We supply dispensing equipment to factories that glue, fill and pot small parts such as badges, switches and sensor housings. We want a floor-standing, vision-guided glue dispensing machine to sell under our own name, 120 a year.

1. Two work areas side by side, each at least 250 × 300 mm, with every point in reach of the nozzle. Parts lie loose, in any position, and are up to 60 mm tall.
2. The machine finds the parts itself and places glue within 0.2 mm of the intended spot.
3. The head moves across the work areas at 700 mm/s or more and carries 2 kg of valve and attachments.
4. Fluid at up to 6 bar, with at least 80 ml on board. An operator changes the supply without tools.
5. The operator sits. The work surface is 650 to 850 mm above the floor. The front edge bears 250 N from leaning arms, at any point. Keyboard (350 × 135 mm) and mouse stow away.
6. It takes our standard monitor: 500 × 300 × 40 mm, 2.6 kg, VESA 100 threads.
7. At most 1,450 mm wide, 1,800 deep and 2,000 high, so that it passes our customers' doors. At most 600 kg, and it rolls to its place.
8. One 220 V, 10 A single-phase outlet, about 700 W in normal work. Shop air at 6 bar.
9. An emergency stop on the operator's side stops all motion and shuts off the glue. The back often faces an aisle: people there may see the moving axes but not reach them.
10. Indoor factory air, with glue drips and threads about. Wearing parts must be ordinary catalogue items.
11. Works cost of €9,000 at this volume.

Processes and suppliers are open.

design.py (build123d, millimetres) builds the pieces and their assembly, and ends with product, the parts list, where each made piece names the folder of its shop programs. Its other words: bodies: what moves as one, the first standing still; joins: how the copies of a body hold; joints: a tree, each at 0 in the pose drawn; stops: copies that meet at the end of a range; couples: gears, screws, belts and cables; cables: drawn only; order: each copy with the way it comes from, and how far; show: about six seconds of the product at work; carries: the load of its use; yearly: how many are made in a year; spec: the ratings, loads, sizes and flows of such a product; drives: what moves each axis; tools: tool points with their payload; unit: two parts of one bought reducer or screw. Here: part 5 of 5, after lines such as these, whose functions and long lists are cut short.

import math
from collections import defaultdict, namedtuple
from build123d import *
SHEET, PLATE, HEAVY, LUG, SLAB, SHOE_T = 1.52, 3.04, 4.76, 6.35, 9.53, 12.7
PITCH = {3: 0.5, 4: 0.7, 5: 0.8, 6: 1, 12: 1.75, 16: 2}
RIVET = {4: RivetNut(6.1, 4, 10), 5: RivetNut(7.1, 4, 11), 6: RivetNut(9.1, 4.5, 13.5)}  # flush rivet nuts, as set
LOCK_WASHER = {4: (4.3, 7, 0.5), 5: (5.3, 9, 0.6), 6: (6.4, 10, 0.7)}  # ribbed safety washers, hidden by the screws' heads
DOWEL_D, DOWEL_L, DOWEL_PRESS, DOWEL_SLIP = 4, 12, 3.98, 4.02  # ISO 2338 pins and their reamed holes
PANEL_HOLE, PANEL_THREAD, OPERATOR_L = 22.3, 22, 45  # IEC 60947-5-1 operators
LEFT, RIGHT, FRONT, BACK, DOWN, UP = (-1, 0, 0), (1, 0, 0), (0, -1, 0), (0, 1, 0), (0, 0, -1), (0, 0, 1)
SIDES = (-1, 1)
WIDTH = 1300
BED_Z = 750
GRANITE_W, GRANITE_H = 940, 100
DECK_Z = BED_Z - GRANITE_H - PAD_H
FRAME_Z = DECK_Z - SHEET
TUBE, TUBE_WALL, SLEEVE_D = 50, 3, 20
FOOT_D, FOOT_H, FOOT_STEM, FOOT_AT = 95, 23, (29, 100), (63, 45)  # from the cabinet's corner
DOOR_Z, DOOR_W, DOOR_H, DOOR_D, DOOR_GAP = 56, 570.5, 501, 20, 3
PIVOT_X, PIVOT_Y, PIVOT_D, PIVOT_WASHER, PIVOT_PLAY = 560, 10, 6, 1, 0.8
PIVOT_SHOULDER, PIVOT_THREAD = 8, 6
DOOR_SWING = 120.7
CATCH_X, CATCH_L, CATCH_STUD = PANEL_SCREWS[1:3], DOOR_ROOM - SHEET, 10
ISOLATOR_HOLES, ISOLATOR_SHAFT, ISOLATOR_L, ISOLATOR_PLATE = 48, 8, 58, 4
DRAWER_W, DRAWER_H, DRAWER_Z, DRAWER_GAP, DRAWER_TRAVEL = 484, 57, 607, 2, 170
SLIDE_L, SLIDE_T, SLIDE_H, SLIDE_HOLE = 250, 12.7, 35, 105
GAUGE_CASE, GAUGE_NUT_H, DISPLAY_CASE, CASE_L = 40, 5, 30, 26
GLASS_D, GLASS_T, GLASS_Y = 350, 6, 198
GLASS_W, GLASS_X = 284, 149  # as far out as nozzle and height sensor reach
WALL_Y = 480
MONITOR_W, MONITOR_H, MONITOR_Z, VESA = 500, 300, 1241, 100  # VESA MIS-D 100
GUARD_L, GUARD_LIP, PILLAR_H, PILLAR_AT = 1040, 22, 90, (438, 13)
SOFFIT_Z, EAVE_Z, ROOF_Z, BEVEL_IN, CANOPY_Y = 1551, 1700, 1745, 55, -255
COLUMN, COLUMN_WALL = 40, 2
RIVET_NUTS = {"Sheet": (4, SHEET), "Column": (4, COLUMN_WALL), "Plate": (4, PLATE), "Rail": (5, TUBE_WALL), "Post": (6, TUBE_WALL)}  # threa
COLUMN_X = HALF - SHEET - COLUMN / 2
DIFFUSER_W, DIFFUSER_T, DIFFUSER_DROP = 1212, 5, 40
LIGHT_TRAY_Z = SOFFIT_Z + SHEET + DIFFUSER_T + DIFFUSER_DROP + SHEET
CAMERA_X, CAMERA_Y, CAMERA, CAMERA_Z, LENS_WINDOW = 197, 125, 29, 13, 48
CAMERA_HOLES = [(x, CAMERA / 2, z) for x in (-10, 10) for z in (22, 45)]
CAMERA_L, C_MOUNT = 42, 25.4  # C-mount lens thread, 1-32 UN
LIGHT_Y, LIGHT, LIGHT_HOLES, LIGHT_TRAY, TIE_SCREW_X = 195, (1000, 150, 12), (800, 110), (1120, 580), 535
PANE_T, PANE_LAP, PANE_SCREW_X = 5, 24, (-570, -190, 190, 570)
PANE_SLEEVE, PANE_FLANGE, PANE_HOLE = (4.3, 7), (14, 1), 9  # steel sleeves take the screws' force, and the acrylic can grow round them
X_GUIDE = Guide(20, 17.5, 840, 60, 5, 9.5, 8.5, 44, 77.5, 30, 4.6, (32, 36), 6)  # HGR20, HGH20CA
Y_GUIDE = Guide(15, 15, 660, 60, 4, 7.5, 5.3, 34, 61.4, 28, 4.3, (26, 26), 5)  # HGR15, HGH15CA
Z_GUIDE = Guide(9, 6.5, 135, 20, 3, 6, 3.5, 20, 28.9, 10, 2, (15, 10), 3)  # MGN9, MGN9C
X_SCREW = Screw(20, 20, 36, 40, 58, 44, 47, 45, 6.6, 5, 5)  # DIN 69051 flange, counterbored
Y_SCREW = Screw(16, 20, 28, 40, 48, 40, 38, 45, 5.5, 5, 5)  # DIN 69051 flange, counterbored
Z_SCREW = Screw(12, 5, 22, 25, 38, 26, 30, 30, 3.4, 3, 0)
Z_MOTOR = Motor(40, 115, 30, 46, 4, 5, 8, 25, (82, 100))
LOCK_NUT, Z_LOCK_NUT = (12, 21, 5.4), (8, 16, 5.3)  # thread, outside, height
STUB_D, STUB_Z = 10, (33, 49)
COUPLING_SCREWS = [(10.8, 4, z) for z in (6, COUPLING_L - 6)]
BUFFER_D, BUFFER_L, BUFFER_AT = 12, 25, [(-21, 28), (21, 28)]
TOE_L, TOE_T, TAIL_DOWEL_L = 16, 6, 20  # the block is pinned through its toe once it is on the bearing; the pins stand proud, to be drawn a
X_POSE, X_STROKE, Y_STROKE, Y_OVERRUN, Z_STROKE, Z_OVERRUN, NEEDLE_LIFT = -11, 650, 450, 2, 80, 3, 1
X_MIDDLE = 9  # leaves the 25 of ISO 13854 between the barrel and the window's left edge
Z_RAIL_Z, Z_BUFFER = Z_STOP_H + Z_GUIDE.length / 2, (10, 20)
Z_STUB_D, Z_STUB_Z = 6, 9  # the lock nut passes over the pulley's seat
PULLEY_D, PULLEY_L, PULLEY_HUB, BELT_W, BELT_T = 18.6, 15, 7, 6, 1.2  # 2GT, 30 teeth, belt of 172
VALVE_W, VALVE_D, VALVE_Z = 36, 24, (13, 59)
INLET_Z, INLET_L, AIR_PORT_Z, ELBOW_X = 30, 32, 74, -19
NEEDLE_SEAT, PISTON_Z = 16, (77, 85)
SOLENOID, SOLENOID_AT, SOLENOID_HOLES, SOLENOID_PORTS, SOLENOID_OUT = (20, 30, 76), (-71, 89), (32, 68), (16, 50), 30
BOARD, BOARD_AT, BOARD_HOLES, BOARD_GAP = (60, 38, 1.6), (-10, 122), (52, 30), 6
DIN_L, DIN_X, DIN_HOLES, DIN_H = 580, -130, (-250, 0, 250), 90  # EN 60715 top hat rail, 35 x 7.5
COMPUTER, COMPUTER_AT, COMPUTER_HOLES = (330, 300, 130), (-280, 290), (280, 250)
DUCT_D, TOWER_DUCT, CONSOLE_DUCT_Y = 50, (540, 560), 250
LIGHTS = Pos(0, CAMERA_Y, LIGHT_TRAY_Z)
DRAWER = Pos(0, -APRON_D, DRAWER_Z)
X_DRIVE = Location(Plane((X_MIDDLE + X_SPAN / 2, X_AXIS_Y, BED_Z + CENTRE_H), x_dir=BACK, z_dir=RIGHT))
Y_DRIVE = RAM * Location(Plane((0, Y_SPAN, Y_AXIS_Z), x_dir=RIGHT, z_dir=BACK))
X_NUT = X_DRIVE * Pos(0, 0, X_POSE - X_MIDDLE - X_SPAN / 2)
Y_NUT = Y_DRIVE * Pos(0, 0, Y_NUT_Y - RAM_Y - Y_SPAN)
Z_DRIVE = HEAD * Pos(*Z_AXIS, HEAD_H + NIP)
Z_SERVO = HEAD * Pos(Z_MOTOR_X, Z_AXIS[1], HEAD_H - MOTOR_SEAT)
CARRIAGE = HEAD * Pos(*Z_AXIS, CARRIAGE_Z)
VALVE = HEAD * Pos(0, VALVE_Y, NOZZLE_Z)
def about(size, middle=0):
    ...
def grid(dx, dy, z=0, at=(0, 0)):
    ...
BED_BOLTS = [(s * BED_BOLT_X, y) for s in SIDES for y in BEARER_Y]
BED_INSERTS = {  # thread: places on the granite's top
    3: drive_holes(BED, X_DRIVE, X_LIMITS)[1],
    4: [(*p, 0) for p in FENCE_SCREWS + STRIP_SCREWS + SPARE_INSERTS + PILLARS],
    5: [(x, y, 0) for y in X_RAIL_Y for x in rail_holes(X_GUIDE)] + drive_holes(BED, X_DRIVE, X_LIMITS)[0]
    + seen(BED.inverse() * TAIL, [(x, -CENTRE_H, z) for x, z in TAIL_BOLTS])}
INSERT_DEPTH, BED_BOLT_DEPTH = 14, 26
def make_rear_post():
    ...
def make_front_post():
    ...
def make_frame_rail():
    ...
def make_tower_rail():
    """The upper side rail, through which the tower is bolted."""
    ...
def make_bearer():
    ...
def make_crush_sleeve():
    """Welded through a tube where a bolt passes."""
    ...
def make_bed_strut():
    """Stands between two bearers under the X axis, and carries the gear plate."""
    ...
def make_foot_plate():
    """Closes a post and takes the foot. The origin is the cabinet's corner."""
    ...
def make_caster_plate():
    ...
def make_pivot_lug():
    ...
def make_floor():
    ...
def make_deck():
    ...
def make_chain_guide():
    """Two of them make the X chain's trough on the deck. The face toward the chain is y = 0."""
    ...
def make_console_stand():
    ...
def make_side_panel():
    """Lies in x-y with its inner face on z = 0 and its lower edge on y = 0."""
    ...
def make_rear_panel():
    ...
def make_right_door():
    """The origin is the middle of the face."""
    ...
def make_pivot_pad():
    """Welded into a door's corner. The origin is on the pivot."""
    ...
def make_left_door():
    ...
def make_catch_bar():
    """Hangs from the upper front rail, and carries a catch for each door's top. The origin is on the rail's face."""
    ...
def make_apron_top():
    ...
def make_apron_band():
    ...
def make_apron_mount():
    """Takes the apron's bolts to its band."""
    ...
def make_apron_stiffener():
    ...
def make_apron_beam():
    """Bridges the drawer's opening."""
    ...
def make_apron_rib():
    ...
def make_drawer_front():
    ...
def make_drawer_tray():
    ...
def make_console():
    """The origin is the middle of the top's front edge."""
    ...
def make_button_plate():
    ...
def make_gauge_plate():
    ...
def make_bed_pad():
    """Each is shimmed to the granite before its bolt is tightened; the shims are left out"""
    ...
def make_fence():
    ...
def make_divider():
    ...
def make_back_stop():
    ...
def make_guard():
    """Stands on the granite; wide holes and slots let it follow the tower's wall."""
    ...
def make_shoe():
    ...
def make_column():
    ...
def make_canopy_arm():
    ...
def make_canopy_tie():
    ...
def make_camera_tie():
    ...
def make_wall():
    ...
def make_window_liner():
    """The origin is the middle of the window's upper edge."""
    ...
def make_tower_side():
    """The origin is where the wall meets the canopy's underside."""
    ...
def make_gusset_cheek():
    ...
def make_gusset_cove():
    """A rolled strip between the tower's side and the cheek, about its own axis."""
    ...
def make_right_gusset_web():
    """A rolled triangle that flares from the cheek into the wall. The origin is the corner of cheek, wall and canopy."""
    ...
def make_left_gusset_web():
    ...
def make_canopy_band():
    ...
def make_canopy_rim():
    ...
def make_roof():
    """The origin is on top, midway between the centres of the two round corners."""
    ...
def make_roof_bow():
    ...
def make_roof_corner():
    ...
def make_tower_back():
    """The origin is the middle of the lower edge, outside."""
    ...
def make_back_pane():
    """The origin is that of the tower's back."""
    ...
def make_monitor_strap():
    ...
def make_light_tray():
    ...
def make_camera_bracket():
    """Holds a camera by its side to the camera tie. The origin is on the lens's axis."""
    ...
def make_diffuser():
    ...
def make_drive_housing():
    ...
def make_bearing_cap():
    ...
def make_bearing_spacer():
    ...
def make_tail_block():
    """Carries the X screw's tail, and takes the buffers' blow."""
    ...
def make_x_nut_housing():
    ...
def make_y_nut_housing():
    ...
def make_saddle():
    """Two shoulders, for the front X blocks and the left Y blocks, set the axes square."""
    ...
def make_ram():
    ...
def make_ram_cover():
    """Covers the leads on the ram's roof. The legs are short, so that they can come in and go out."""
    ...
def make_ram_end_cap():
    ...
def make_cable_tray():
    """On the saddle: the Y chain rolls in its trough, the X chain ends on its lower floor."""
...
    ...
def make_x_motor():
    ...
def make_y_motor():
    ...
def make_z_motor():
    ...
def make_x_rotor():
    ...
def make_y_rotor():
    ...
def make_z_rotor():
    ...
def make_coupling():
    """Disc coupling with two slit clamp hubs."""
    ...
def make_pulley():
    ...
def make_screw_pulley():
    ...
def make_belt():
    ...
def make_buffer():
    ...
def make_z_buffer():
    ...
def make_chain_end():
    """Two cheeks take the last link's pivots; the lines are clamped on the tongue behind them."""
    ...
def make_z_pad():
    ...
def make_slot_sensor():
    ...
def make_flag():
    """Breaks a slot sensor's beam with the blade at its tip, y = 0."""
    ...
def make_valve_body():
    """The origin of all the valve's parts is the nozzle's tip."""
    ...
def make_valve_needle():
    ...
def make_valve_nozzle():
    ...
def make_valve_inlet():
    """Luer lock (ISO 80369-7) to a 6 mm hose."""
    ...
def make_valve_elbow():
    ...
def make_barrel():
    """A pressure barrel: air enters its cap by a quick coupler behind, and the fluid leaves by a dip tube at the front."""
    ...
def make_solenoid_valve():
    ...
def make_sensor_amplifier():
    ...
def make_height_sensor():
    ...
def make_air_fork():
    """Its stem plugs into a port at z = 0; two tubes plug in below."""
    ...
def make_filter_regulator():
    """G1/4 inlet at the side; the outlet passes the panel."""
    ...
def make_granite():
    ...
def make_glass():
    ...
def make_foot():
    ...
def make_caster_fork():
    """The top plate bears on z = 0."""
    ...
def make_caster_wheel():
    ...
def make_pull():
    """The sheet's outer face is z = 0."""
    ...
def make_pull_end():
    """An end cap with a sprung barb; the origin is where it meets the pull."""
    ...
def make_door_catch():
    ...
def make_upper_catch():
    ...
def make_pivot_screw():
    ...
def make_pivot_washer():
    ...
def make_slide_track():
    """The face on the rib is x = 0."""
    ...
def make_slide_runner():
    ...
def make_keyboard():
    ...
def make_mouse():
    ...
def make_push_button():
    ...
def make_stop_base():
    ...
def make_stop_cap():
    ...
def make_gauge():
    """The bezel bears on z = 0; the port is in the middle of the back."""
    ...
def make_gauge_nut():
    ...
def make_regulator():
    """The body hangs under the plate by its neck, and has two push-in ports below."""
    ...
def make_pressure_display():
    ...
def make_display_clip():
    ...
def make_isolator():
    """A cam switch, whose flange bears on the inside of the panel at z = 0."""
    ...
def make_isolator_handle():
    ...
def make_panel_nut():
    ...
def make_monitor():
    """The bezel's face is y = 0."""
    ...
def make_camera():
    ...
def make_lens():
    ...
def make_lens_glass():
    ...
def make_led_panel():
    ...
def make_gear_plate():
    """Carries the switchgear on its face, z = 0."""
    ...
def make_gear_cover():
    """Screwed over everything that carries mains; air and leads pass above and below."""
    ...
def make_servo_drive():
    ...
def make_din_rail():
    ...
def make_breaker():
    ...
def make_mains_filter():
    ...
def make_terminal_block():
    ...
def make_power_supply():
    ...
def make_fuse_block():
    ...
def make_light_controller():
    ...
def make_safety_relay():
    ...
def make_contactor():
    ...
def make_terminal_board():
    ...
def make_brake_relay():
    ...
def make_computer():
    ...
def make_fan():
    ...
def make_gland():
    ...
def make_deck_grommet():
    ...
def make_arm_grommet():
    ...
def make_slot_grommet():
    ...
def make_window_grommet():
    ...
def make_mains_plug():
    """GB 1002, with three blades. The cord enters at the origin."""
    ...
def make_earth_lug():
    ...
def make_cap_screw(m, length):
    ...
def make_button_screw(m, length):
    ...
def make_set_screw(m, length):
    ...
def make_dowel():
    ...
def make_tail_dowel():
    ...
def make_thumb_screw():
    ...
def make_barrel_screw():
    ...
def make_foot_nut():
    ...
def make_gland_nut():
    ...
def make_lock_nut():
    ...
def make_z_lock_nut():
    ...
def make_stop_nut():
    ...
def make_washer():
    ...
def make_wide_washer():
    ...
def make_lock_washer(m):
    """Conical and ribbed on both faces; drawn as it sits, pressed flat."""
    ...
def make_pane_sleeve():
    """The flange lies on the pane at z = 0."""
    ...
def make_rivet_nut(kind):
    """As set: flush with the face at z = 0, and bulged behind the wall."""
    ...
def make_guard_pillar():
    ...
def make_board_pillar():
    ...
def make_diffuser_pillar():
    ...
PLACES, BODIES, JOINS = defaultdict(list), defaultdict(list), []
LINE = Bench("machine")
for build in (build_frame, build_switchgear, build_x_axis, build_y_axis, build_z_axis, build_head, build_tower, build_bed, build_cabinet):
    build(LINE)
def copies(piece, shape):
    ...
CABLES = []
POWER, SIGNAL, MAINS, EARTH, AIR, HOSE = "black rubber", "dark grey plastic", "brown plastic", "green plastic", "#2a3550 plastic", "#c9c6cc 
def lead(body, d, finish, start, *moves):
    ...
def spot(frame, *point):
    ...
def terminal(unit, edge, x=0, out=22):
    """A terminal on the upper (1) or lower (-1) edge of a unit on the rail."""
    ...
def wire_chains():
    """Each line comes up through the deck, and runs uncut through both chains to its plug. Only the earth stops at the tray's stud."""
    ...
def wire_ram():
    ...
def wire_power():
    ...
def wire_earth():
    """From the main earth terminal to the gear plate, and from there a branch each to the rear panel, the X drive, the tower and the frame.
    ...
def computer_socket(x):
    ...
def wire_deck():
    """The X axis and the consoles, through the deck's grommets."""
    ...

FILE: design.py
def wire_tower():
    """Cameras, lights and monitor: down the left side, away from the motor cables. The first two pass the canopy's arm, beside the diffuser."""
    duct_x, duct_y = TOWER_DUCT
    for k, s in enumerate(SIDES):
        socket, dimmer = computer_socket(-130 + 20 * k), terminal("Light controller", 1, 8 * s, 45)
        through_arm = lambda y, at: (dict(x=3 * s - COLUMN_X, y=duct_y + y), dict(z=SOFFIT_Z - 60 + 4 * s), dict(x=-duct_x - 6 + 4 * s, y=duct_y + at, z=SOFFIT_Z - 170 + 4 * s))
        lead("frame", 5, POWER, spot(LIGHTS, s * CAMERA_X, 0, CAMERA_Z + CAMERA_L), dict(z=EAVE_Z - 14 + 8 * k), *through_arm(3, 10), dict(z=socket.Z + 10 * k),
             dict(x=socket.X, y=socket.Y + 40, z=socket.Z), dict(y=socket.Y))
        lead("frame", 4, SIGNAL, spot(LIGHTS, -LIGHT[0] / 2, s * LIGHT_Y, -SHEET - LIGHT[2] / 2), dict(x=4 * s - 586), dict(y=WALL_Y - 50), dict(y=WALL_Y + 10, z=LIGHT_TRAY_Z + 40), *through_arm(-3, -2),
             dict(z=dimmer.Z + 60 + 8 * k), dict(x=dimmer.X, y=dimmer.Y), dict(z=dimmer.Z))
    for d, x, end, z in ((6, -60, computer_socket(-80), None), (4, -40, terminal("Fuse block", 1, 0, 32), FRAME_Z - TUBE - 25)):
        last = [dict(z=z), dict(x=end.X, y=end.Y), dict(z=end.Z)] if z else [dict(z=end.Z + 25), dict(x=end.X, y=end.Y + 50, z=end.Z), dict(y=end.Y)]
        lead("frame", d, POWER, (x, WALL_Y + 32, MONITOR_Z - 110), dict(z=MONITOR_Z - 170 - x / 2), dict(x=-duct_x + 25 + x / 2, y=duct_y - 13), *last)


AIR_RUN_Z = DECK_Z + 12
for wire in (wire_chains, wire_ram, wire_power, wire_earth, wire_deck, wire_tower):
    wire()


# ================================================================ the product
WHITE, BLUE, BLACK, BRUSHED = "#e4e3e6 paint", "#474a66 paint", "#2b2b31 anodised", "stainless steel"
TUBE_STEEL, SHEET_STEEL, STAINLESS = "mild steel S235", "steel DC01", "stainless steel 304"
BAR_ALLOY, SHEET_ALLOY = "aluminium 6061-T6", "aluminium 5052-H32"
MADE = [
    (TUBE_STEEL, BLUE, "Front post, Rear post, Frame rail, Tower rail, Bearer, Crush sleeve, Bed strut, Foot plate, Caster plate, Pivot lug, Catch bar"),
    (SHEET_STEEL, BLUE, "Floor, Deck, Console stand, Chain guide, Side panel, Rear panel, Left door, Right door, Pivot pad"),
    (TUBE_STEEL, "zinc steel", "Bed pad"),
    (TUBE_STEEL, WHITE, "Shoe, Column, Canopy arm, Canopy tie, Camera tie, Roof bow, Apron mount, Apron stiffener, Apron beam"),
    (SHEET_STEEL, WHITE, "Wall, Window liner, Tower side, Tower back, Gusset cheek, Gusset cove, Left gusset web, Right gusset web"),
    (SHEET_STEEL, WHITE, "Canopy band, Canopy rim, Roof, Roof corner, Monitor strap, Camera bracket"),
    (SHEET_STEEL, WHITE, "Apron top, Apron band, Apron rib, Drawer front, Drawer tray, Console"),
    (STAINLESS, BRUSHED, "Guard, Button plate, Gauge plate, Flag, Z flag"),
    ("stainless steel 303", BRUSHED, "Bearing spacer, Z spacer"),
    ("galvanised steel DX51D", "zinc steel", "Gear plate, Gear cover"),
    (BAR_ALLOY, BLACK, "Saddle, Drive housing, Bearing cap, Tail block, X nut housing, Y nut housing, Fence"),
    (BAR_ALLOY, BLACK, "Head plate, Z bridge, Z carriage, Z stop, Valve bracket, Barrel clip"),
    (BAR_ALLOY, "aluminium", "Divider, Back stop"),
    ("aluminium 6063-T6", BLACK, "Ram"),
    (SHEET_ALLOY, BLACK, "Ram cover, Ram end cap, Cable tray, Tray spine, Chain bracket, Barrel bracket, Z bearing cap, Sensor arm"),
    (SHEET_ALLOY, "#45434d paint", "Hood wrap, Hood face, Hood rib, Hood back"),
    (SHEET_ALLOY, "aluminium", "Light tray"),
    ("acrylic", "#efedf3 plastic", "Diffuser"),
    ("acrylic", "clear", "Back pane"),
    ("PA12", "black plastic", "Cable clamp"),
    ("FR4", "green plastic", "Valve board")]
STANDARDS = {"Cap screw": "ISO4762", "Button screw": "ISO7380", "Set screw": "ISO4026"}


def threads(d, places, way, length, male=False, pitch=None):
    return [{"male": male, "d": d, "pitch": pitch or PITCH[d], "from": p, "to": Vector(p) + Vector(way) * length} for p in places]


def bought(name, finish, material, grams, *lists):
    return {"bought": name, "finish": finish, "material": material, "grams": grams, "threads": sum(lists, [])}


def axis_parts(axis, guide, screw, names, grams, lock_thread):
    rail, carriage, servo = names
    ball = f"ball screw {screw.d} x {screw.lead}, C5, with flange nut and machined ends"
    return {
        f"{axis} rail": bought(f"linear guide rail {rail} x {guide.length}", "steel", "steel", grams[0]),
        f"{axis} block": bought(f"linear guide block {carriage} with wipers", "steel", "steel", grams[1], threads(guide.bolt, grid(*guide.holes, guide.block_h), DOWN, guide.thread)),
        f"{axis} screw": bought(ball, "steel", "steel", grams[2], lock_thread),
        f"{axis} nut": bought(ball, "steel", "steel", grams[3]),
        f"{axis} motor": bought(servo, "black paint", "aluminium", grams[4]),
        f"{axis} rotor": bought(servo, "steel", "steel", grams[5])}


def bearing_parts(size, kind, grams):
    name = f"{kind} ball bearing {size}, sealed"
    return {f"Inner ring {size}": bought(name, "steel", "steel", 0.3 * grams), f"Outer ring {size}": bought(name, "steel", "steel", 0.7 * grams)}


def rivet_nut_part(m):
    _, collar, length = RIVET[m]
    return bought(f"knurled rivet nut M{m}, flush", "zinc steel", "steel", 0.07 * m * m, threads(m, [(0, 0, -collar)], DOWN, length - collar)) | {"set": True}


def thrust(torque, screw):
    """Newtons from a motor's N m through a ball screw of 90% efficiency."""
    return int(0.9 * 2000 * math.pi * torque / screw.lead)


def joint(name, kind, on, moves, frame, axis, **more):
    return {"name": name, "type": kind, "on": on, "moves": moves, "at": frame.position, "axis": axis, **more}


LOCK_THREAD = threads(12, [(0, 0, STUB_Z[0])], DOWN, 12, True, 1)
NEEDLE_VALVE = "pneumatic needle dispensing valve with spring return cylinder, 0.6 MPa"
CASTER, PULL, SLIDE = "swivel caster 50, 200 kg", "snap-in flush pull 104 x 40", "ball bearing drawer slide 250 x 35 with hold-in detent"
STOP_BUTTON = "emergency stop button 22 mm, 2 NC, 24 V 3 A"
PIECES = {
    **{name: {"folder": name.lower().replace(" ", "_"), "material": material, "finish": finish} for material, finish, names in MADE for name in names.split(", ")},
    **{name: {"bought": name.replace(kind, standard)} for name in PLACES for kind, standard in STANDARDS.items() if name.startswith(kind)},
    **axis_parts("X", X_GUIDE, X_SCREW, ("HGR20", "HGH20CA", "AC servo motor 220 V 400 W 1.27 N m 3000 rpm with 17 bit encoder"), (1850, 300, 1850, 330, 1000, 350), LOCK_THREAD),
    **axis_parts("Y", Y_GUIDE, Y_SCREW, ("HGR15", "HGH15CA", "AC servo motor 220 V 200 W 0.64 N m 3000 rpm with 17 bit encoder"), (960, 180, 890, 210, 700, 250), LOCK_THREAD),
    **axis_parts("Z", Z_GUIDE, Z_SCREW, ("MGN9", "MGN9C", "AC servo motor 220 V 100 W 0.32 N m 3000 rpm with brake and 17 bit encoder"), (51, 16, 138, 100, 520, 130),
                 threads(8, [(0, 0, 2)], UP, Z_STUB_Z - 2, True, 1)),
    **bearing_parts(7001, "angular contact", 22), **bearing_parts(708, "angular contact", 12),
    **bearing_parts(6000, "deep groove", 19), **bearing_parts(6800, "deep groove", 6),
    "Coupling": bought("clamp hub disc coupling 30 x 35, bores 10 and 14", "aluminium", "aluminium", 55, threads(3, [(x, -0.5, z) for x, _, z in COUPLING_SCREWS], FRONT, 8)),
    **{piece: bought(f"timing pulley 2GT, 30 teeth, bore {bore}", "aluminium", "aluminium", 12, threads(4, [(0, -bore / 2, PULLEY_HUB / 2)], FRONT, 11 - bore / 2))
       for piece, bore in (("Pulley", Z_MOTOR.shaft), ("Screw pulley", Z_STUB_D))},
    "Belt": bought("timing belt 172-2GT-6", "black rubber", "rubber", 2),
    **{piece: bought(f"urethane buffer {d} x {length}, 90 Shore A, with M4 stud", "black rubber", "rubber", grams, threads(4, [(0, 0, 0)], DOWN, 6, True))
       for piece, (d, length), grams in (("Buffer", (BUFFER_D, BUFFER_L), 5), ("Z buffer", Z_BUFFER, 3))},
    **{f"Chain {which} end": bought("cable chain 15 x 40, R38, cut to length, with end brackets", "black plastic", "PA6", 120) for which in ("fixed", "moving")},
    "Z pad": {"bought": "FOOT 10x3"},
    **{piece: bought(f"self-locking bearing nut M{m} x 1", "steel", "steel", grams, threads(m, [(0, 0, 0)], UP, height, pitch=1))
       for piece, (m, _, height), grams in (("Lock nut", LOCK_NUT, 9), ("Z lock nut", Z_LOCK_NUT, 5))},
    "Foot nut": {"bought": "ISO4035 M16"},
    "Stop nut": {"bought": "ISO10511 M4"},
    "Washer": {"bought": "ISO7089 M4"},
    "Wide washer": bought("thick washer 4.3 x 14 x 3", "zinc steel", "steel", 3.3),
    **{f"Lock washer M{m}": bought(f"ribbed conical lock washer {bore} x {outside} x {t}", "blackened steel", "spring steel", grams)
       for (m, (bore, outside, t)), grams in zip(LOCK_WASHER.items(), (0.1, 0.2, 0.25))},
    "Pane sleeve": bought(f"flanged spacer sleeve {PANE_SLEEVE[0]} x {PANE_SLEEVE[1]} x {PANE_T}, flange {PANE_FLANGE[0]} x {PANE_FLANGE[1]}", "zinc steel", "steel", 2),
    **{f"{kind} rivet nut": rivet_nut_part(m) for kind, (m, _) in RIVET_NUTS.items()},
    "Dowel": {"bought": f"ISO2338 {DOWEL_D}x{DOWEL_L}"},
    "Tail dowel": {"bought": f"ISO2338 {DOWEL_D}x{TAIL_DOWEL_L}"},
    "Mains plug": bought("moulded mains plug GB 1002 with earth, 250 V 10 A", "black plastic", "PVC", 45),
    "Earth lug": bought("toothed crimp ring lug M4 for 2.5 mm2", "brass", "brass", 1),
    "Slot sensor": bought("slot photoelectric sensor 24 V 15 mA", "black plastic", "PBT", 3),
    "Height sensor": bought("laser height sensor head, 30 mm stand-off, 24 V 15 mA", "black paint", "aluminium", 35),
    "Sensor amplifier": bought("amplifier for a laser height sensor, 24 V 25 mA", "#b9b5c2 plastic", "PC", 35),
    "Valve body": bought(NEEDLE_VALVE, "#3a3940 paint", "stainless steel", 230),
    "Valve needle": bought(NEEDLE_VALVE, BRUSHED, "stainless steel", 13),
    "Valve nozzle": bought(NEEDLE_VALVE, BRUSHED, "stainless steel", 5),
    "Valve inlet": bought(NEEDLE_VALVE, "#c8862c plastic", "PP", 2),
    "Valve elbow": bought(NEEDLE_VALVE, "brass", "brass", 9),
    "Barrel": bought("pressure barrel 100 ml with dip tube and quick air coupler, 0.7 MPa", "black plastic", "PP", 60),
    "Barrel screw": bought("nylon thumb screw M4 x 10", "black plastic", "PA6", 0.6, threads(4, [(0, 0, 0)], DOWN, 10, True)),
    "Air fork": bought("plug-in Y fitting, stem 6, for 4 mm air tube, 1 MPa", "grey plastic", "PBT", 7),
    "Solenoid valve": bought("3/2 solenoid valve 24 V 4 W", "#6c6974 plastic", "aluminium", 90, threads(3, [(0, 0, z) for z in SOLENOID_HOLES], FRONT, 7)),
    "Filter regulator": bought("air filter regulator G1/4, 1 MPa", "grey plastic", "aluminium", 260, threads(4, [(x, 0, 0) for x in about(30)], UP, 8)),
    "Granite": bought("granite surface plate 940 x 800 x 100, grade 00, with bonded steel inserts", "#5b5960 paint", "granite", 206000,
                      *[threads(m, places, DOWN, INSERT_DEPTH) for m, places in BED_INSERTS.items()], threads(12, [(*p, -GRANITE_H) for p in BED_BOLTS], UP, BED_BOLT_DEPTH)),
    "Glass": bought(f"toughened opal glass {GLASS_W} x {GLASS_D} x {GLASS_T}, edges ground", "#c9cac5 plastic", "glass", 1490),
    "Foot": bought("levelling foot M16 x 95, 1000 kg", "chrome", "steel", 520, threads(16, [(0, 0, FOOT_STEM[0])], UP, FOOT_STEM[1] - FOOT_STEM[0], True)),
    "Caster fork": bought(CASTER, "zinc steel", "steel", 280),
    "Caster wheel": bought(CASTER, "black plastic", "PA6", 55),
    "Pull": bought(PULL, "aluminium", "aluminium", 30),
    "Pull end": bought(PULL, "#34344a plastic", "PA6", 2),
    **{piece: bought(f"magnetic door catch 16 x {length:.0f} with M5 stud, 30 N", "zinc steel", "steel", grams, threads(5, [(0, 0, 0)], DOWN, CATCH_STUD, True))
       for piece, length, grams in (("Door catch", CATCH_L, 30), ("Upper catch", CATCH_L - HEAVY, 25))},
    "Pivot screw": bought("shoulder screw 6 x 8, M5", BRUSHED, "stainless steel", 4, threads(5, [(0, 0, -PIVOT_SHOULDER)], DOWN, PIVOT_THREAD, True)),
    "Pivot washer": bought("nylon thrust washer 6.2 x 12 x 1", "white plastic", "PA6", 0.1),
    "Thumb screw": bought("knurled thumb screw M4 x 7", BRUSHED, "stainless steel", 10, threads(4, [(0, 0, 0)], DOWN, 7, True)),
    "Slide track": bought(SLIDE, "zinc steel", "steel", 150, threads(4, [(0, s * SLIDE_HOLE, 0) for s in SIDES], RIGHT, 5)),
    "Slide runner": bought(SLIDE, "zinc steel", "steel", 110, threads(4, [(SLIDE_T, s * SLIDE_HOLE, 0) for s in SIDES], LEFT, 6)),
    "Keyboard": bought("wireless keyboard", "black plastic", "ABS", 420),
    "Mouse": bought("wireless mouse", "black plastic", "ABS", 80),
    **{piece: bought(name, finish, "PA6", grams, threads(PANEL_THREAD, [(0, 0, 0)], DOWN, 14, True, 1)) for piece, name, finish, grams in (
        ("Push button", "push button 22 mm, 24 V 3 A", "#26262b plastic", 30), ("Stop base", STOP_BUTTON, "#d6e021 plastic", 45))},
    "Gauge": bought("panel pressure gauge, case 40, bezel 50, 1 MPa", "chrome", "brass", 90, threads(GAUGE_CASE, [(0, 0, 0)], DOWN, 14, True, 1.5)),
    "Gauge nut": bought("panel ring nut M40 x 1.5", "black plastic", "PA6", 4, threads(GAUGE_CASE, [(0, 0, 0)], UP, GAUGE_NUT_H, pitch=1.5)),
    "Regulator": bought("miniature panel air regulator, relieving, 0.7 MPa, for 4 mm tube", BRUSHED, "aluminium", 90, threads(PANEL_THREAD, [(0, 0, -SHEET)], UP, 5 + SHEET, True, 1)),
    "Pressure display": bought("digital pressure switch 30 x 30 with panel bezel, 24 V 40 mA", "dark grey plastic", "PBT", 45),
    "Display clip": bought("panel clip for a pressure switch 30 x 30", "black plastic", "POM", 5),
    "Isolator": bought("rotary mains switch, 2 poles, 250 V 20 A, IP20, for four-screw panel mounting", "dark grey plastic", "PA6", 150, threads(4, grid(ISOLATOR_HOLES, ISOLATOR_HOLES), DOWN, 8)),
    "Isolator handle": bought("padlock handle with front plate 64 x 64", "red plastic", "PA6", 45),
    "Stop cap": bought(STOP_BUTTON, "#d9601a plastic", "PA6", 10),
    "Panel nut": bought("panel nut M22 x 1", "zinc steel", "brass", 6, threads(PANEL_THREAD, [(0, 0, 0)], UP, 4, pitch=1)),
    "Gland": bought("cable gland M16 x 1.5 with strain relief", "black plastic", "PA6", 8, threads(16, [(0, 0, 0)], DOWN, 8, True, 1.5)),
    "Gland nut": bought("gland lock nut M16 x 1.5", "black plastic", "PA6", 2, threads(16, [(0, 0, 0)], UP, 5, pitch=1.5)),
    "Deck grommet": bought("rubber grommet 50", "black rubber", "rubber", 4),
    "Slot grommet": bought("rubber grommet strip for a slot 40 x 70", "black rubber", "rubber", 5),
    "Window grommet": bought("rubber grommet strip for a window 210 x 80", "black rubber", "rubber", 14),
    "Arm grommet": bought("rubber grommet 20", "black rubber", "rubber", 1.5),
    "Monitor": bought("20.7 inch LCD monitor 24 V 25 W, VESA 100", "#2a2c33 plastic", "ABS", 2600, threads(4, [(x, COLUMN, z) for x, z, _ in grid(VESA, VESA)], FRONT, 8)),
    "Camera": bought("USB 3 industrial camera, 12 megapixels, C-mount, 5 V 3 W", "#1f8fc0 paint", "aluminium", 80,
                     threads(3, CAMERA_HOLES, FRONT, 4), threads(C_MOUNT, [(0, 0, CAMERA_Z)], UP, 5, pitch=0.794)),
    "Lens": bought("C-mount lens 10 mm", "black paint", "aluminium", 75, threads(C_MOUNT, [(0, 0, 0)], UP, 4, True, 0.794)),
    "Lens glass": bought("C-mount lens 10 mm", "clear", "glass", 4),
    "Led panel": bought("LED matrix panel 1000 x 150, 24 V 24 W", "white plastic", "aluminium", 1300, threads(4, grid(*LIGHT_HOLES), DOWN, 8)),
    "Guard pillar": bought("hexagon spacer M4 x 90, male and female", BRUSHED, "stainless steel", 60, threads(4, [(0, 0, 0)], DOWN, 8, True), threads(4, [(0, 0, PILLAR_H)], DOWN, 10)),
    "Board pillar": bought("hexagon spacer M3 x 6, male and female", "brass", "brass", 1.3, threads(3, [(0, 0, 0)], DOWN, 5, True), threads(3, [(0, 0, BOARD_GAP)], DOWN, 5)),
    "Diffuser pillar": bought("hexagon spacer M4 x 40, female", "zinc steel", "steel", 13, threads(4, [(0, 0, 0)], UP, DIFFUSER_DROP)),
    "Servo drive": bought("AC servo drive 220 V, 2.8 A rated, 9 A peak, IP20, with safe torque off and dynamic brake", "dark grey plastic", "PC", 800),
    "Din rail": bought(f"DIN rail EN 60715 35 x 7.5 x {DIN_L}", "zinc steel", "steel", 205),
    **{piece: bought(name + ", IP20, with DIN rail clip", finish, "PA6", grams) for piece, name, finish, grams in (
        ("Breaker", "circuit breaker, 2 poles, C10, 250 V", "white plastic", 220), ("Mains filter", "mains filter 250 V 10 A", "grey plastic", 300),
        ("Terminal block", "terminal block for inlet, L, N and main earth, 250 V 24 A", "grey plastic", 140), ("Power supply", "power supply 220 V to 24 V 10 A", "aluminium", 950),
        ("Fuse block", "seven fuse terminals 5 x 20, 24 V, 0.5 to 3.15 A", "grey plastic", 115), ("Brake relay", "relay 24 V 6 A with varistor, coil 24 V 20 mA", "grey plastic", 70),
        ("Light controller", "LED dimmer, 2 channels, 24 V 3 A", "black plastic", 200), ("Safety relay", "safety relay, 2 channels, 24 V, with instant and delayed contacts", "yellow plastic", 190),
        ("Contactor", "contactor 250 V 18 A, coil 24 V", "grey plastic", 480), ("Terminal board", "motion card terminal module, 4 axes, 24 V", "green plastic", 260))},
    "Computer": bought("industrial PC with 4-axis motion card, 220 V 120 W", "black paint", "steel", 6500, threads(4, grid(*COMPUTER_HOLES), UP, 8)),
    "Fan": bought("filter fan 120, 24 V 4 W", "black plastic", "PBT", 190)}
X_RANGE, Y_RANGE = about(X_STROKE, X_MIDDLE - X_POSE), (-Y_OVERRUN, Y_STROKE + Y_OVERRUN)
NOZZLE_GAP = 0.5
WORK_Z = BED_Z + GLASS_T + NOZZLE_GAP - VALVE.position.Z
LEFT_STATION, RIGHT_STATION = about(2 * GLASS_X, -X_POSE)

if __name__ == "__main__":
    assembly = Compound(children=[
        *copies("Foot plate", make_foot_plate()),  # Foot plate
        *copies("Front post", make_front_post()),  # Front post

        *copies("Rear post", make_rear_post()),  # Rear post
        *copies("Frame rail", make_frame_rail()),  # Frame rail
        *copies("Bearer", make_bearer()),  # Bearer
        *copies("Tower rail", make_tower_rail()),  # Tower rail
        *copies("Bed strut", make_bed_strut()),  # Bed strut
        *copies("Crush sleeve", make_crush_sleeve()),  # Crush sleeve
        *copies("Caster plate", make_caster_plate()),  # Caster plate
        *copies("Pivot lug", make_pivot_lug()),  # Pivot lug
        *copies("Floor", make_floor()),  # Floor
        *copies("Deck", make_deck()),  # Deck
        *copies("Console stand", make_console_stand()),  # Console stand
        *copies("Chain guide", make_chain_guide()),  # Chain guide
        *copies("Rail rivet nut", make_rivet_nut("Rail")),  # Rail rivet nut
        *copies("Post rivet nut", make_rivet_nut("Post")),  # Post rivet nut
        *copies("Plate rivet nut", make_rivet_nut("Plate")),  # Plate rivet nut
        *copies("Sheet rivet nut", make_rivet_nut("Sheet")),  # Sheet rivet nut
        *copies("Slot grommet", make_slot_grommet()),  # Slot grommet
        *copies("Earth lug", make_earth_lug()),  # Earth lug
        *copies("Stop nut", make_stop_nut()),  # Stop nut
        *copies("Caster fork", make_caster_fork()),  # Caster fork
        *copies("Caster wheel", make_caster_wheel()),  # Caster wheel
        *copies("Foot", make_foot()),  # Foot
        *copies("Foot nut", make_foot_nut()),  # Foot nut
        *copies("Gear plate", make_gear_plate()),  # Gear plate
        *copies("Window grommet", make_window_grommet()),  # Window grommet
        *copies("Din rail", make_din_rail()),  # Din rail
        *copies("Breaker", make_breaker()),  # Breaker
        *copies("Mains filter", make_mains_filter()),  # Mains filter
        *copies("Terminal block", make_terminal_block()),  # Terminal block
        *copies("Power supply", make_power_supply()),  # Power supply
        *copies("Fuse block", make_fuse_block()),  # Fuse block
        *copies("Light controller", make_light_controller()),  # Light controller
        *copies("Safety relay", make_safety_relay()),  # Safety relay
        *copies("Contactor", make_contactor()),  # Contactor
        *copies("Terminal board", make_terminal_board()),  # Terminal board
        *copies("Brake relay", make_brake_relay()),  # Brake relay
        *copies("Servo drive", make_servo_drive()),  # Servo drive
        *copies("Gear cover", make_gear_cover()),  # Gear cover
        *copies("Computer", make_computer()),  # Computer
        *copies("Bed pad", make_bed_pad()),  # Bed pad
        *copies("Granite", make_granite()),  # Granite
        *copies("X rail", make_x_rail()),  # X rail
        *copies("X block", make_x_block()),  # X block
        *copies("Drive housing", make_drive_housing()),  # Drive housing
        *copies("Inner ring 7001", make_inner_ring_7001()),  # Inner ring 7001
        *copies("Outer ring 7001", make_outer_ring_7001()),  # Outer ring 7001
        *copies("Bearing cap", make_bearing_cap()),  # Bearing cap
        *copies("Dowel", make_dowel()),  # Dowel
        *copies("Slot sensor", make_slot_sensor()),  # Slot sensor
        *copies("Saddle", make_saddle()),  # Saddle
        *copies("Y block", make_y_block()),  # Y block
        *copies("Y nut housing", make_y_nut_housing()),  # Y nut housing
        *copies("Buffer", make_buffer()),  # Buffer
        *copies("Flag", make_flag()),  # Flag
        *copies("X nut housing", make_x_nut_housing()),  # X nut housing
        *copies("X screw", make_x_screw()),  # X screw
        *copies("X nut", make_x_nut()),  # X nut
        *copies("Bearing spacer", make_bearing_spacer()),  # Bearing spacer
        *copies("Lock nut", make_lock_nut()),  # Lock nut
        *copies("Coupling", make_coupling()),  # Coupling
        *copies("X motor", make_x_motor()),  # X motor
        *copies("X rotor", make_x_rotor()),  # X rotor
        *copies("Inner ring 6000", make_inner_ring_6000()),  # Inner ring 6000
        *copies("Outer ring 6000", make_outer_ring_6000()),  # Outer ring 6000
        *copies("Tail block", make_tail_block()),  # Tail block
        *copies("Tail dowel", make_tail_dowel()),  # Tail dowel
        *copies("Chain fixed end", make_chain_end()),  # Chain fixed end
        *copies("Chain moving end", make_chain_end()),  # Chain moving end
        *copies("Cable clamp", make_cable_clamp()),  # Cable clamp
        *copies("Cable tray", make_cable_tray()),  # Cable tray
        *copies("Tray spine", make_tray_spine()),  # Tray spine
        *copies("Guard pillar", make_guard_pillar()),  # Guard pillar
        *copies("Guard", make_guard()),  # Guard
        *copies("Ram", make_ram()),  # Ram
        *copies("Y rail", make_y_rail()),  # Y rail
        *copies("Y screw", make_y_screw()),  # Y screw
        *copies("Y nut", make_y_nut()),  # Y nut
        *copies("Y motor", make_y_motor()),  # Y motor
        *copies("Y rotor", make_y_rotor()),  # Y rotor
        *copies("Inner ring 6800", make_inner_ring_6800()),  # Inner ring 6800
        *copies("Outer ring 6800", make_outer_ring_6800()),  # Outer ring 6800
        *copies("Head plate", make_head_plate()),  # Head plate
        *copies("Board pillar", make_board_pillar()),  # Board pillar
        *copies("Valve board", make_valve_board()),  # Valve board
        *copies("Chain bracket", make_chain_bracket()),  # Chain bracket
        *copies("Ram cover", make_ram_cover()),  # Ram cover
        *copies("Ram end cap", make_ram_end_cap()),  # Ram end cap
        *copies("Sensor amplifier", make_sensor_amplifier()),  # Sensor amplifier
        *copies("Height sensor", make_height_sensor()),  # Height sensor
        *copies("Z rail", make_z_rail()),  # Z rail
        *copies("Z stop", make_z_stop()),  # Z stop
        *copies("Z pad", make_z_pad()),  # Z pad
        *copies("Z block", make_z_block()),  # Z block
        *copies("Z bridge", make_z_bridge()),  # Z bridge
        *copies("Inner ring 708", make_inner_ring_708()),  # Inner ring 708
        *copies("Outer ring 708", make_outer_ring_708()),  # Outer ring 708
        *copies("Z bearing cap", make_z_bearing_cap()),  # Z bearing cap
        *copies("Z motor", make_z_motor()),  # Z motor
        *copies("Z rotor", make_z_rotor()),  # Z rotor
        *copies("Washer", make_washer()),  # Washer
        *copies("Z carriage", make_z_carriage()),  # Z carriage
        *copies("Z screw", make_z_screw()),  # Z screw
        *copies("Z nut", make_z_nut()),  # Z nut
        *copies("Z buffer", make_z_buffer()),  # Z buffer
        *copies("Z spacer", make_z_spacer()),  # Z spacer
        *copies("Z lock nut", make_z_lock_nut()),  # Z lock nut
        *copies("Screw pulley", make_screw_pulley()),  # Screw pulley
        *copies("Pulley", make_pulley()),  # Pulley
        *copies("Belt", make_belt()),  # Belt
        *copies("Z flag", make_z_flag()),  # Z flag
        *copies("Barrel bracket", make_barrel_bracket()),  # Barrel bracket
        *copies("Barrel clip", make_barrel_clip()),  # Barrel clip
        *copies("Solenoid valve", make_solenoid_valve()),  # Solenoid valve
        *copies("Hood wrap", make_hood_wrap()),  # Hood wrap
        *copies("Hood rib", make_hood_rib()),  # Hood rib
        *copies("Hood face", make_hood_face()),  # Hood face
        *copies("Hood back", make_hood_back()),  # Hood back
        *copies("Thumb screw", make_thumb_screw()),  # Thumb screw
        *copies("Barrel", make_barrel()),  # Barrel
        *copies("Barrel screw", make_barrel_screw()),  # Barrel screw
        *copies("Valve bracket", make_valve_bracket()),  # Valve bracket
        *copies("Valve body", make_valve_body()),  # Valve body
        *copies("Valve nozzle", make_valve_nozzle()),  # Valve nozzle
        *copies("Valve inlet", make_valve_inlet()),  # Valve inlet
        *copies("Valve elbow", make_valve_elbow()),  # Valve elbow
        *copies("Valve needle", make_valve_needle()),  # Valve needle
        *copies("Sensor arm", make_sensor_arm()),  # Sensor arm
        *copies("Shoe", make_shoe()),  # Shoe
        *copies("Column", make_column()),  # Column
        *copies("Canopy arm", make_canopy_arm()),  # Canopy arm
        *copies("Canopy tie", make_canopy_tie()),  # Canopy tie
        *copies("Camera tie", make_camera_tie()),  # Camera tie
        *copies("Wall", make_wall()),  # Wall
        *copies("Window liner", make_window_liner()),  # Window liner
        *copies("Canopy rim", make_canopy_rim()),  # Canopy rim
        *copies("Tower side", make_tower_side()),  # Tower side
        *copies("Gusset cheek", make_gusset_cheek()),  # Gusset cheek
        *copies("Gusset cove", make_gusset_cove()),  # Gusset cove
        *copies("Left gusset web", make_left_gusset_web()),  # Left gusset web
        *copies("Right gusset web", make_right_gusset_web()),  # Right gusset web
        *copies("Canopy band", make_canopy_band()),  # Canopy band
        *copies("Roof", make_roof()),  # Roof
        *copies("Roof bow", make_roof_bow()),  # Roof bow
        *copies("Roof corner", make_roof_corner()),  # Roof corner
        *copies("Column rivet nut", make_rivet_nut("Column")),  # Column rivet nut
        *copies("Arm grommet", make_arm_grommet()),  # Arm grommet
        *copies("Camera bracket", make_camera_bracket()),  # Camera bracket
        *copies("Camera", make_camera()),  # Camera
        *copies("Lens", make_lens()),  # Lens
        *copies("Lens glass", make_lens_glass()),  # Lens glass
        *copies("Light tray", make_light_tray()),  # Light tray
        *copies("Led panel", make_led_panel()),  # Led panel
        *copies("Diffuser pillar", make_diffuser_pillar()),  # Diffuser pillar
        *copies("Diffuser", make_diffuser()),  # Diffuser
        *copies("Monitor", make_monitor()),  # Monitor
        *copies("Monitor strap", make_monitor_strap()),  # Monitor strap
        *copies("Deck grommet", make_deck_grommet()),  # Deck grommet
        *copies("Wide washer", make_wide_washer()),  # Wide washer
        *copies("Tower back", make_tower_back()),  # Tower back
        *copies("Back pane", make_back_pane()),  # Back pane
        *copies("Pane sleeve", make_pane_sleeve()),  # Pane sleeve
        *copies("Fence", make_fence()),  # Fence
        *copies("Divider", make_divider()),  # Divider
        *copies("Back stop", make_back_stop()),  # Back stop
        *copies("Glass", make_glass()),  # Glass
        *copies("Console", make_console()),  # Console
        *copies("Gauge plate", make_gauge_plate()),  # Gauge plate
        *copies("Regulator", make_regulator()),  # Regulator
        *copies("Panel nut", make_panel_nut()),  # Panel nut
        *copies("Gauge", make_gauge()),  # Gauge
        *copies("Gauge nut", make_gauge_nut()),  # Gauge nut
        *copies("Air fork", make_air_fork()),  # Air fork
        *copies("Pressure display", make_pressure_display()),  # Pressure display
        *copies("Display clip", make_display_clip()),  # Display clip
        *copies("Button plate", make_button_plate()),  # Button plate
        *copies("Stop base", make_stop_base()),  # Stop base
        *copies("Stop cap", make_stop_cap()),  # Stop cap
        *copies("Push button", make_push_button()),  # Push button
        *copies("Door catch", make_door_catch()),  # Door catch
        *copies("Catch bar", make_catch_bar()),  # Catch bar
        *copies("Upper catch", make_upper_catch()),  # Upper catch
        *copies("Left door", make_left_door()),  # Left door
        *copies("Pivot pad", make_pivot_pad()),  # Pivot pad
        *copies("Pull", make_pull()),  # Pull
        *copies("Pull end", make_pull_end()),  # Pull end
        *copies("Pivot washer", make_pivot_washer()),  # Pivot washer
        *copies("Pivot screw", make_pivot_screw()),  # Pivot screw
        *copies("Right door", make_right_door()),  # Right door
        *copies("Apron top", make_apron_top()),  # Apron top
        *copies("Apron band", make_apron_band()),  # Apron band
        *copies("Apron mount", make_apron_mount()),  # Apron mount
        *copies("Apron beam", make_apron_beam()),  # Apron beam
        *copies("Apron stiffener", make_apron_stiffener()),  # Apron stiffener
        *copies("Apron rib", make_apron_rib()),  # Apron rib
        *copies("Drawer tray", make_drawer_tray()),  # Drawer tray
        *copies("Drawer front", make_drawer_front()),  # Drawer front
        *copies("Slide track", make_slide_track()),  # Slide track
        *copies("Slide runner", make_slide_runner()),  # Slide runner
        *copies("Keyboard", make_keyboard()),  # Keyboard
        *copies("Mouse", make_mouse()),  # Mouse
        *copies("Rear panel", make_rear_panel()),  # Rear panel
        *copies("Fan", make_fan()),  # Fan
        *copies("Isolator", make_isolator()),  # Isolator
        *copies("Isolator handle", make_isolator_handle()),  # Isolator handle
        *copies("Gland", make_gland()),  # Gland
        *copies("Gland nut", make_gland_nut()),  # Gland nut
        *copies("Filter regulator", make_filter_regulator()),  # Filter regulator
        *copies("Side panel", make_side_panel()),  # Side panel
        *copies("Mains plug", make_mains_plug()),  # Mains plug
        *copies("Lock washer M4", make_lock_washer(4)),  # Lock washer M4
        *copies("Lock washer M5", make_lock_washer(5)),  # Lock washer M5
        *copies("Lock washer M6", make_lock_washer(6)),  # Lock washer M6
        *copies("Button screw M3x6", make_button_screw(3, 6)),  # Button screw M3x6
        *copies("Button screw M3x10", make_button_screw(3, 10)),  # Button screw M3x10
        *copies("Button screw M4x6", make_button_screw(4, 6)),  # Button screw M4x6
        *copies("Button screw M4x8", make_button_screw(4, 8)),  # Button screw M4x8
        *copies("Button screw M4x10", make_button_screw(4, 10)),  # Button screw M4x10
        *copies("Button screw M4x12", make_button_screw(4, 12)),  # Button screw M4x12
        *copies("Button screw M4x16", make_button_screw(4, 16)),  # Button screw M4x16
        *copies("Button screw M4x35", make_button_screw(4, 35)),  # Button screw M4x35
        *copies("Button screw M5x12", make_button_screw(5, 12)),  # Button screw M5x12
        *copies("Cap screw M3x8", make_cap_screw(3, 8)),  # Cap screw M3x8
        *copies("Cap screw M3x12", make_cap_screw(3, 12)),  # Cap screw M3x12
        *copies("Cap screw M3x16", make_cap_screw(3, 16)),  # Cap screw M3x16
        *copies("Cap screw M3x25", make_cap_screw(3, 25)),  # Cap screw M3x25
        *copies("Cap screw M3x30", make_cap_screw(3, 30)),  # Cap screw M3x30
        *copies("Cap screw M3x35", make_cap_screw(3, 35)),  # Cap screw M3x35
        *copies("Cap screw M4x8", make_cap_screw(4, 8)),  # Cap screw M4x8
        *copies("Cap screw M4x12", make_cap_screw(4, 12)),  # Cap screw M4x12
        *copies("Cap screw M4x20", make_cap_screw(4, 20)),  # Cap screw M4x20
        *copies("Cap screw M4x25", make_cap_screw(4, 25)),  # Cap screw M4x25
        *copies("Cap screw M4x40", make_cap_screw(4, 40)),  # Cap screw M4x40
        *copies("Cap screw M5x12", make_cap_screw(5, 12)),  # Cap screw M5x12
        *copies("Cap screw M5x16", make_cap_screw(5, 16)),  # Cap screw M5x16
        *copies("Cap screw M5x20", make_cap_screw(5, 20)),  # Cap screw M5x20
        *copies("Cap screw M5x25", make_cap_screw(5, 25)),  # Cap screw M5x25
        *copies("Cap screw M5x40", make_cap_screw(5, 40)),  # Cap screw M5x40
        *copies("Cap screw M6x12", make_cap_screw(6, 12)),  # Cap screw M6x12
        *copies("Cap screw M6x20", make_cap_screw(6, 20)),  # Cap screw M6x20
        *copies("Cap screw M12x65", make_cap_screw(12, 65)),  # Cap screw M12x65
        *copies("Cap screw M12x80", make_cap_screw(12, 80)),  # Cap screw M12x80
        *copies("Set screw M4x6", make_set_screw(4, 6)),  # Set screw M4x6
    ])

product = {
    "name": "868 vision-guided glue dispensing machine",
    "yearly": 120,
    "pieces": PIECES,
    "bodies": dict(BODIES),
    "joins": JOINS,
    "joints": [
        joint("x", "slide", "frame", "saddle", X_NUT, RIGHT, range=X_RANGE),
        joint("y", "slide", "saddle", "ram", Y_NUT, FRONT, range=Y_RANGE),
        joint("z", "slide", "ram", "slide", CARRIAGE, UP, range=[-Z_STROKE, Z_OVERRUN]),
        joint("valve", "slide", "slide", "needle", VALVE * Pos(0, 0, PISTON_Z[0]), UP, range=[0, NEEDLE_LIFT]),
        joint("x screw", "hinge", "frame", "x screw", X_DRIVE, RIGHT),
        joint("y screw", "hinge", "ram", "y screw", Y_DRIVE, FRONT),
        joint("z screw", "hinge", "ram", "z screw", Z_DRIVE, UP),
        joint("z rotor", "hinge", "ram", "z rotor", Z_SERVO, UP),
        joint("left door", "hinge", "frame", "left door", Pos(-PIVOT_X, PIVOT_Y, DOOR_Z), DOWN, range=[0, DOOR_SWING]),
        joint("right door", "hinge", "frame", "right door", Pos(PIVOT_X, PIVOT_Y, DOOR_Z), UP, range=[0, DOOR_SWING]),
        joint("drawer", "slide", "frame", "drawer", DRAWER, FRONT, range=[0, DRAWER_TRAVEL])],
    "stops": [{"joint": name, "at": at, "between": pair} for name, at, *pair in (
        ("x", X_RANGE[0], "Buffer-5", "Tail block-1"), ("x", X_RANGE[1], "Buffer-7", "Drive housing-1"),
        ("y", Y_RANGE[0], "Buffer-1", "Head plate-1"), ("y", Y_RANGE[1], "Buffer-3", "Drive housing-2"),
        ("z", -Z_STROKE, "Z carriage-1", "Z pad-1"), ("z", Z_OVERRUN, "Z buffer-1", "Z bridge-1"),
        ("valve", 0, "Valve needle-1", "Valve body-1"), ("valve", NEEDLE_LIFT, "Valve needle-1", "Valve body-1"),
        ("left door", 0, "Left door-1", "Door catch-1"), ("right door", 0, "Right door-1", "Door catch-2"),
        ("left door", DOOR_SWING, "Left door-1", "Front post-1"), ("right door", DOOR_SWING, "Right door-1", "Front post-2"),
        ("drawer", 0, "Slide runner-1", "Slide track-1"), ("drawer", DRAWER_TRAVEL, "Slide runner-1", "Slide track-1"))],
    "couples": [
        {"follows": "x screw", "drive": "x", "ratio": -360 / X_SCREW.lead, "between": ["X screw-1", "X nut-1"], "unit": True},
        {"follows": "y screw", "drive": "y", "ratio": 360 / Y_SCREW.lead, "between": ["Y screw-1", "Y nut-1"], "unit": True},
        {"follows": "z screw", "drive": "z", "ratio": -360 / Z_SCREW.lead, "between": ["Z screw-1", "Z nut-1"], "unit": True},
        {"follows": "z rotor", "drive": "z screw", "between": ["Pulley-1", "Screw pulley-1"], "belt": "Belt-1"}],
    "drives": [
        {"joint": "x", "by": ["X motor-1", "X rotor-1"], "rated": thrust(1.27, X_SCREW), "peak": thrust(3.8, X_SCREW), "speed": 800},
        {"joint": "y", "by": ["Y motor-1", "Y rotor-1"], "rated": thrust(0.64, Y_SCREW), "peak": thrust(1.9, Y_SCREW), "speed": 800},
        {"joint": "z", "by": ["Z motor-1", "Z rotor-1"], "rated": thrust(0.3, Z_SCREW), "peak": thrust(0.9, Z_SCREW), "speed": 250, "brake": True},
        # The valve's own air cylinder lifts the needle with 87 N at 0.6 MPa, less the spring that shuts it.
        {"joint": "valve", "by": ["Valve body-1", "Valve needle-1"], "rated": 40, "peak": 60, "speed": 100}],
    "carries": [{"on": ["Glass-1", "Glass-2"], "newtons": 200}, {"on": ["Apron top-1"], "newtons": 300}],
    "tools": [{"on": "Valve bracket-1", "at": VALVE.position, "payload_kg": 2}],
    # 220 V AC, 10 A: plug, cord, gland, inlet terminals, isolator, breaker C10, filter, terminal block.
    #   From the block: computer (0.6 A), 24 V supply (1.3 A), and the contactor (18 A) of the three drives (9 A peak each).
    # Earth: the cord lands on the block's main earth terminal. One wire runs through the chains to tray, saddle and ram, one to the gear plate;
    #   branches from there reach the rear panel, the X drive, the tower and the frame, and from the frame the doors and side panels.
    # 24 V DC, 10 A, from that supply, through a fuse each: dimmer and two LED panels (2 A), monitor (1 A), two fans (0.35 A),
    #   safety relay, brake and solenoid by way of that relay's contacts (0.5 A), terminal board and sensors.
    # 5 V, 0.6 A each: the cameras, by USB from the computer, whose motion card reaches the drives through the terminal board.
    # X motor (8.4 A peak) and encoder: X drive, two cables through the right rear grommet. X sensors: terminal board.
    # Y motor (4.8 A peak) and encoder: Y drive, two chain cables, down through the ram's roof.
    # Z motor (3.3 A peak) and encoder: Z drive, two chain cables, under the cover and through the head plate.
    # Z brake (24 V, 0.3 A): the Z drive's brake signal works the brake relay, whose contact feeds a pair in the Z power cable.
    # Solenoid (0.17 A, on a 24 V core of its own), Z sensor, both Y sensors, height sensor and its amplifier: valve board, signal cable, terminal board.
    # Stop button: two NC contacts to the safety relay. At once the drives brake at peak torque, and the valve springs shut; 0.2 s later
    #   it opens safe torque off, the contactor and the brake's 24 V. The sensors stay on. The rearmost button resets the relay.
    #   Without mains or on a fault, each drive's dynamic brake shorts its motor.
    # The other buttons and the pressure display: terminal board.
    # Air, 0.6 MPa: filter to the valve's tube, and by regulator, gauge and display to the barrel's.
    "cables": CABLES,
    "order": LINE.steps,
    "show": [
        {"light": True, "seconds": 0.3},
        {"move": {"x": LEFT_STATION - 80, "y": 330}, "seconds": 0.8},
        {"move": {"z": WORK_Z}, "seconds": 0.45},
        {"move": {"valve": NEEDLE_LIFT}, "seconds": 0.1},
        {"move": {"x": LEFT_STATION + 80}, "seconds": 0.4},
        {"move": {"y": 150}, "seconds": 0.4},
        {"move": {"x": LEFT_STATION - 80}, "seconds": 0.4},
        {"move": {"y": 330}, "seconds": 0.4},
        {"move": {"valve": 0, "z": -30}, "seconds": 0.3},
        {"move": {"x": RIGHT_STATION + 80, "y": 230}, "seconds": 1.1},
        {"move": {"z": WORK_Z, "valve": NEEDLE_LIFT}, "seconds": 0.3},
        {"move": {"z": 0, "valve": 0}, "seconds": 0.45},
        {"move": {"x": 0, "y": 0}, "seconds": 0.7}],
    "spec": {
        "grams": 540000,
        "size": [WIDTH, None, ROOF_Z], "volts": 220, "watts": 700,
        "flows": [{"of": "glue", "bar": 6, "in": spot(VALVE, 8 - VALVE_W / 2 - INLET_L, 0, INLET_Z), "out": spot(VALVE, 0, 0, 10),
                   "open": {"valve": NEEDLE_LIFT}, "shut": {"valve": 0}, "bore": 0.5}],
        "mates": [["Monitor strap-1", "VESA 100"]]},
}
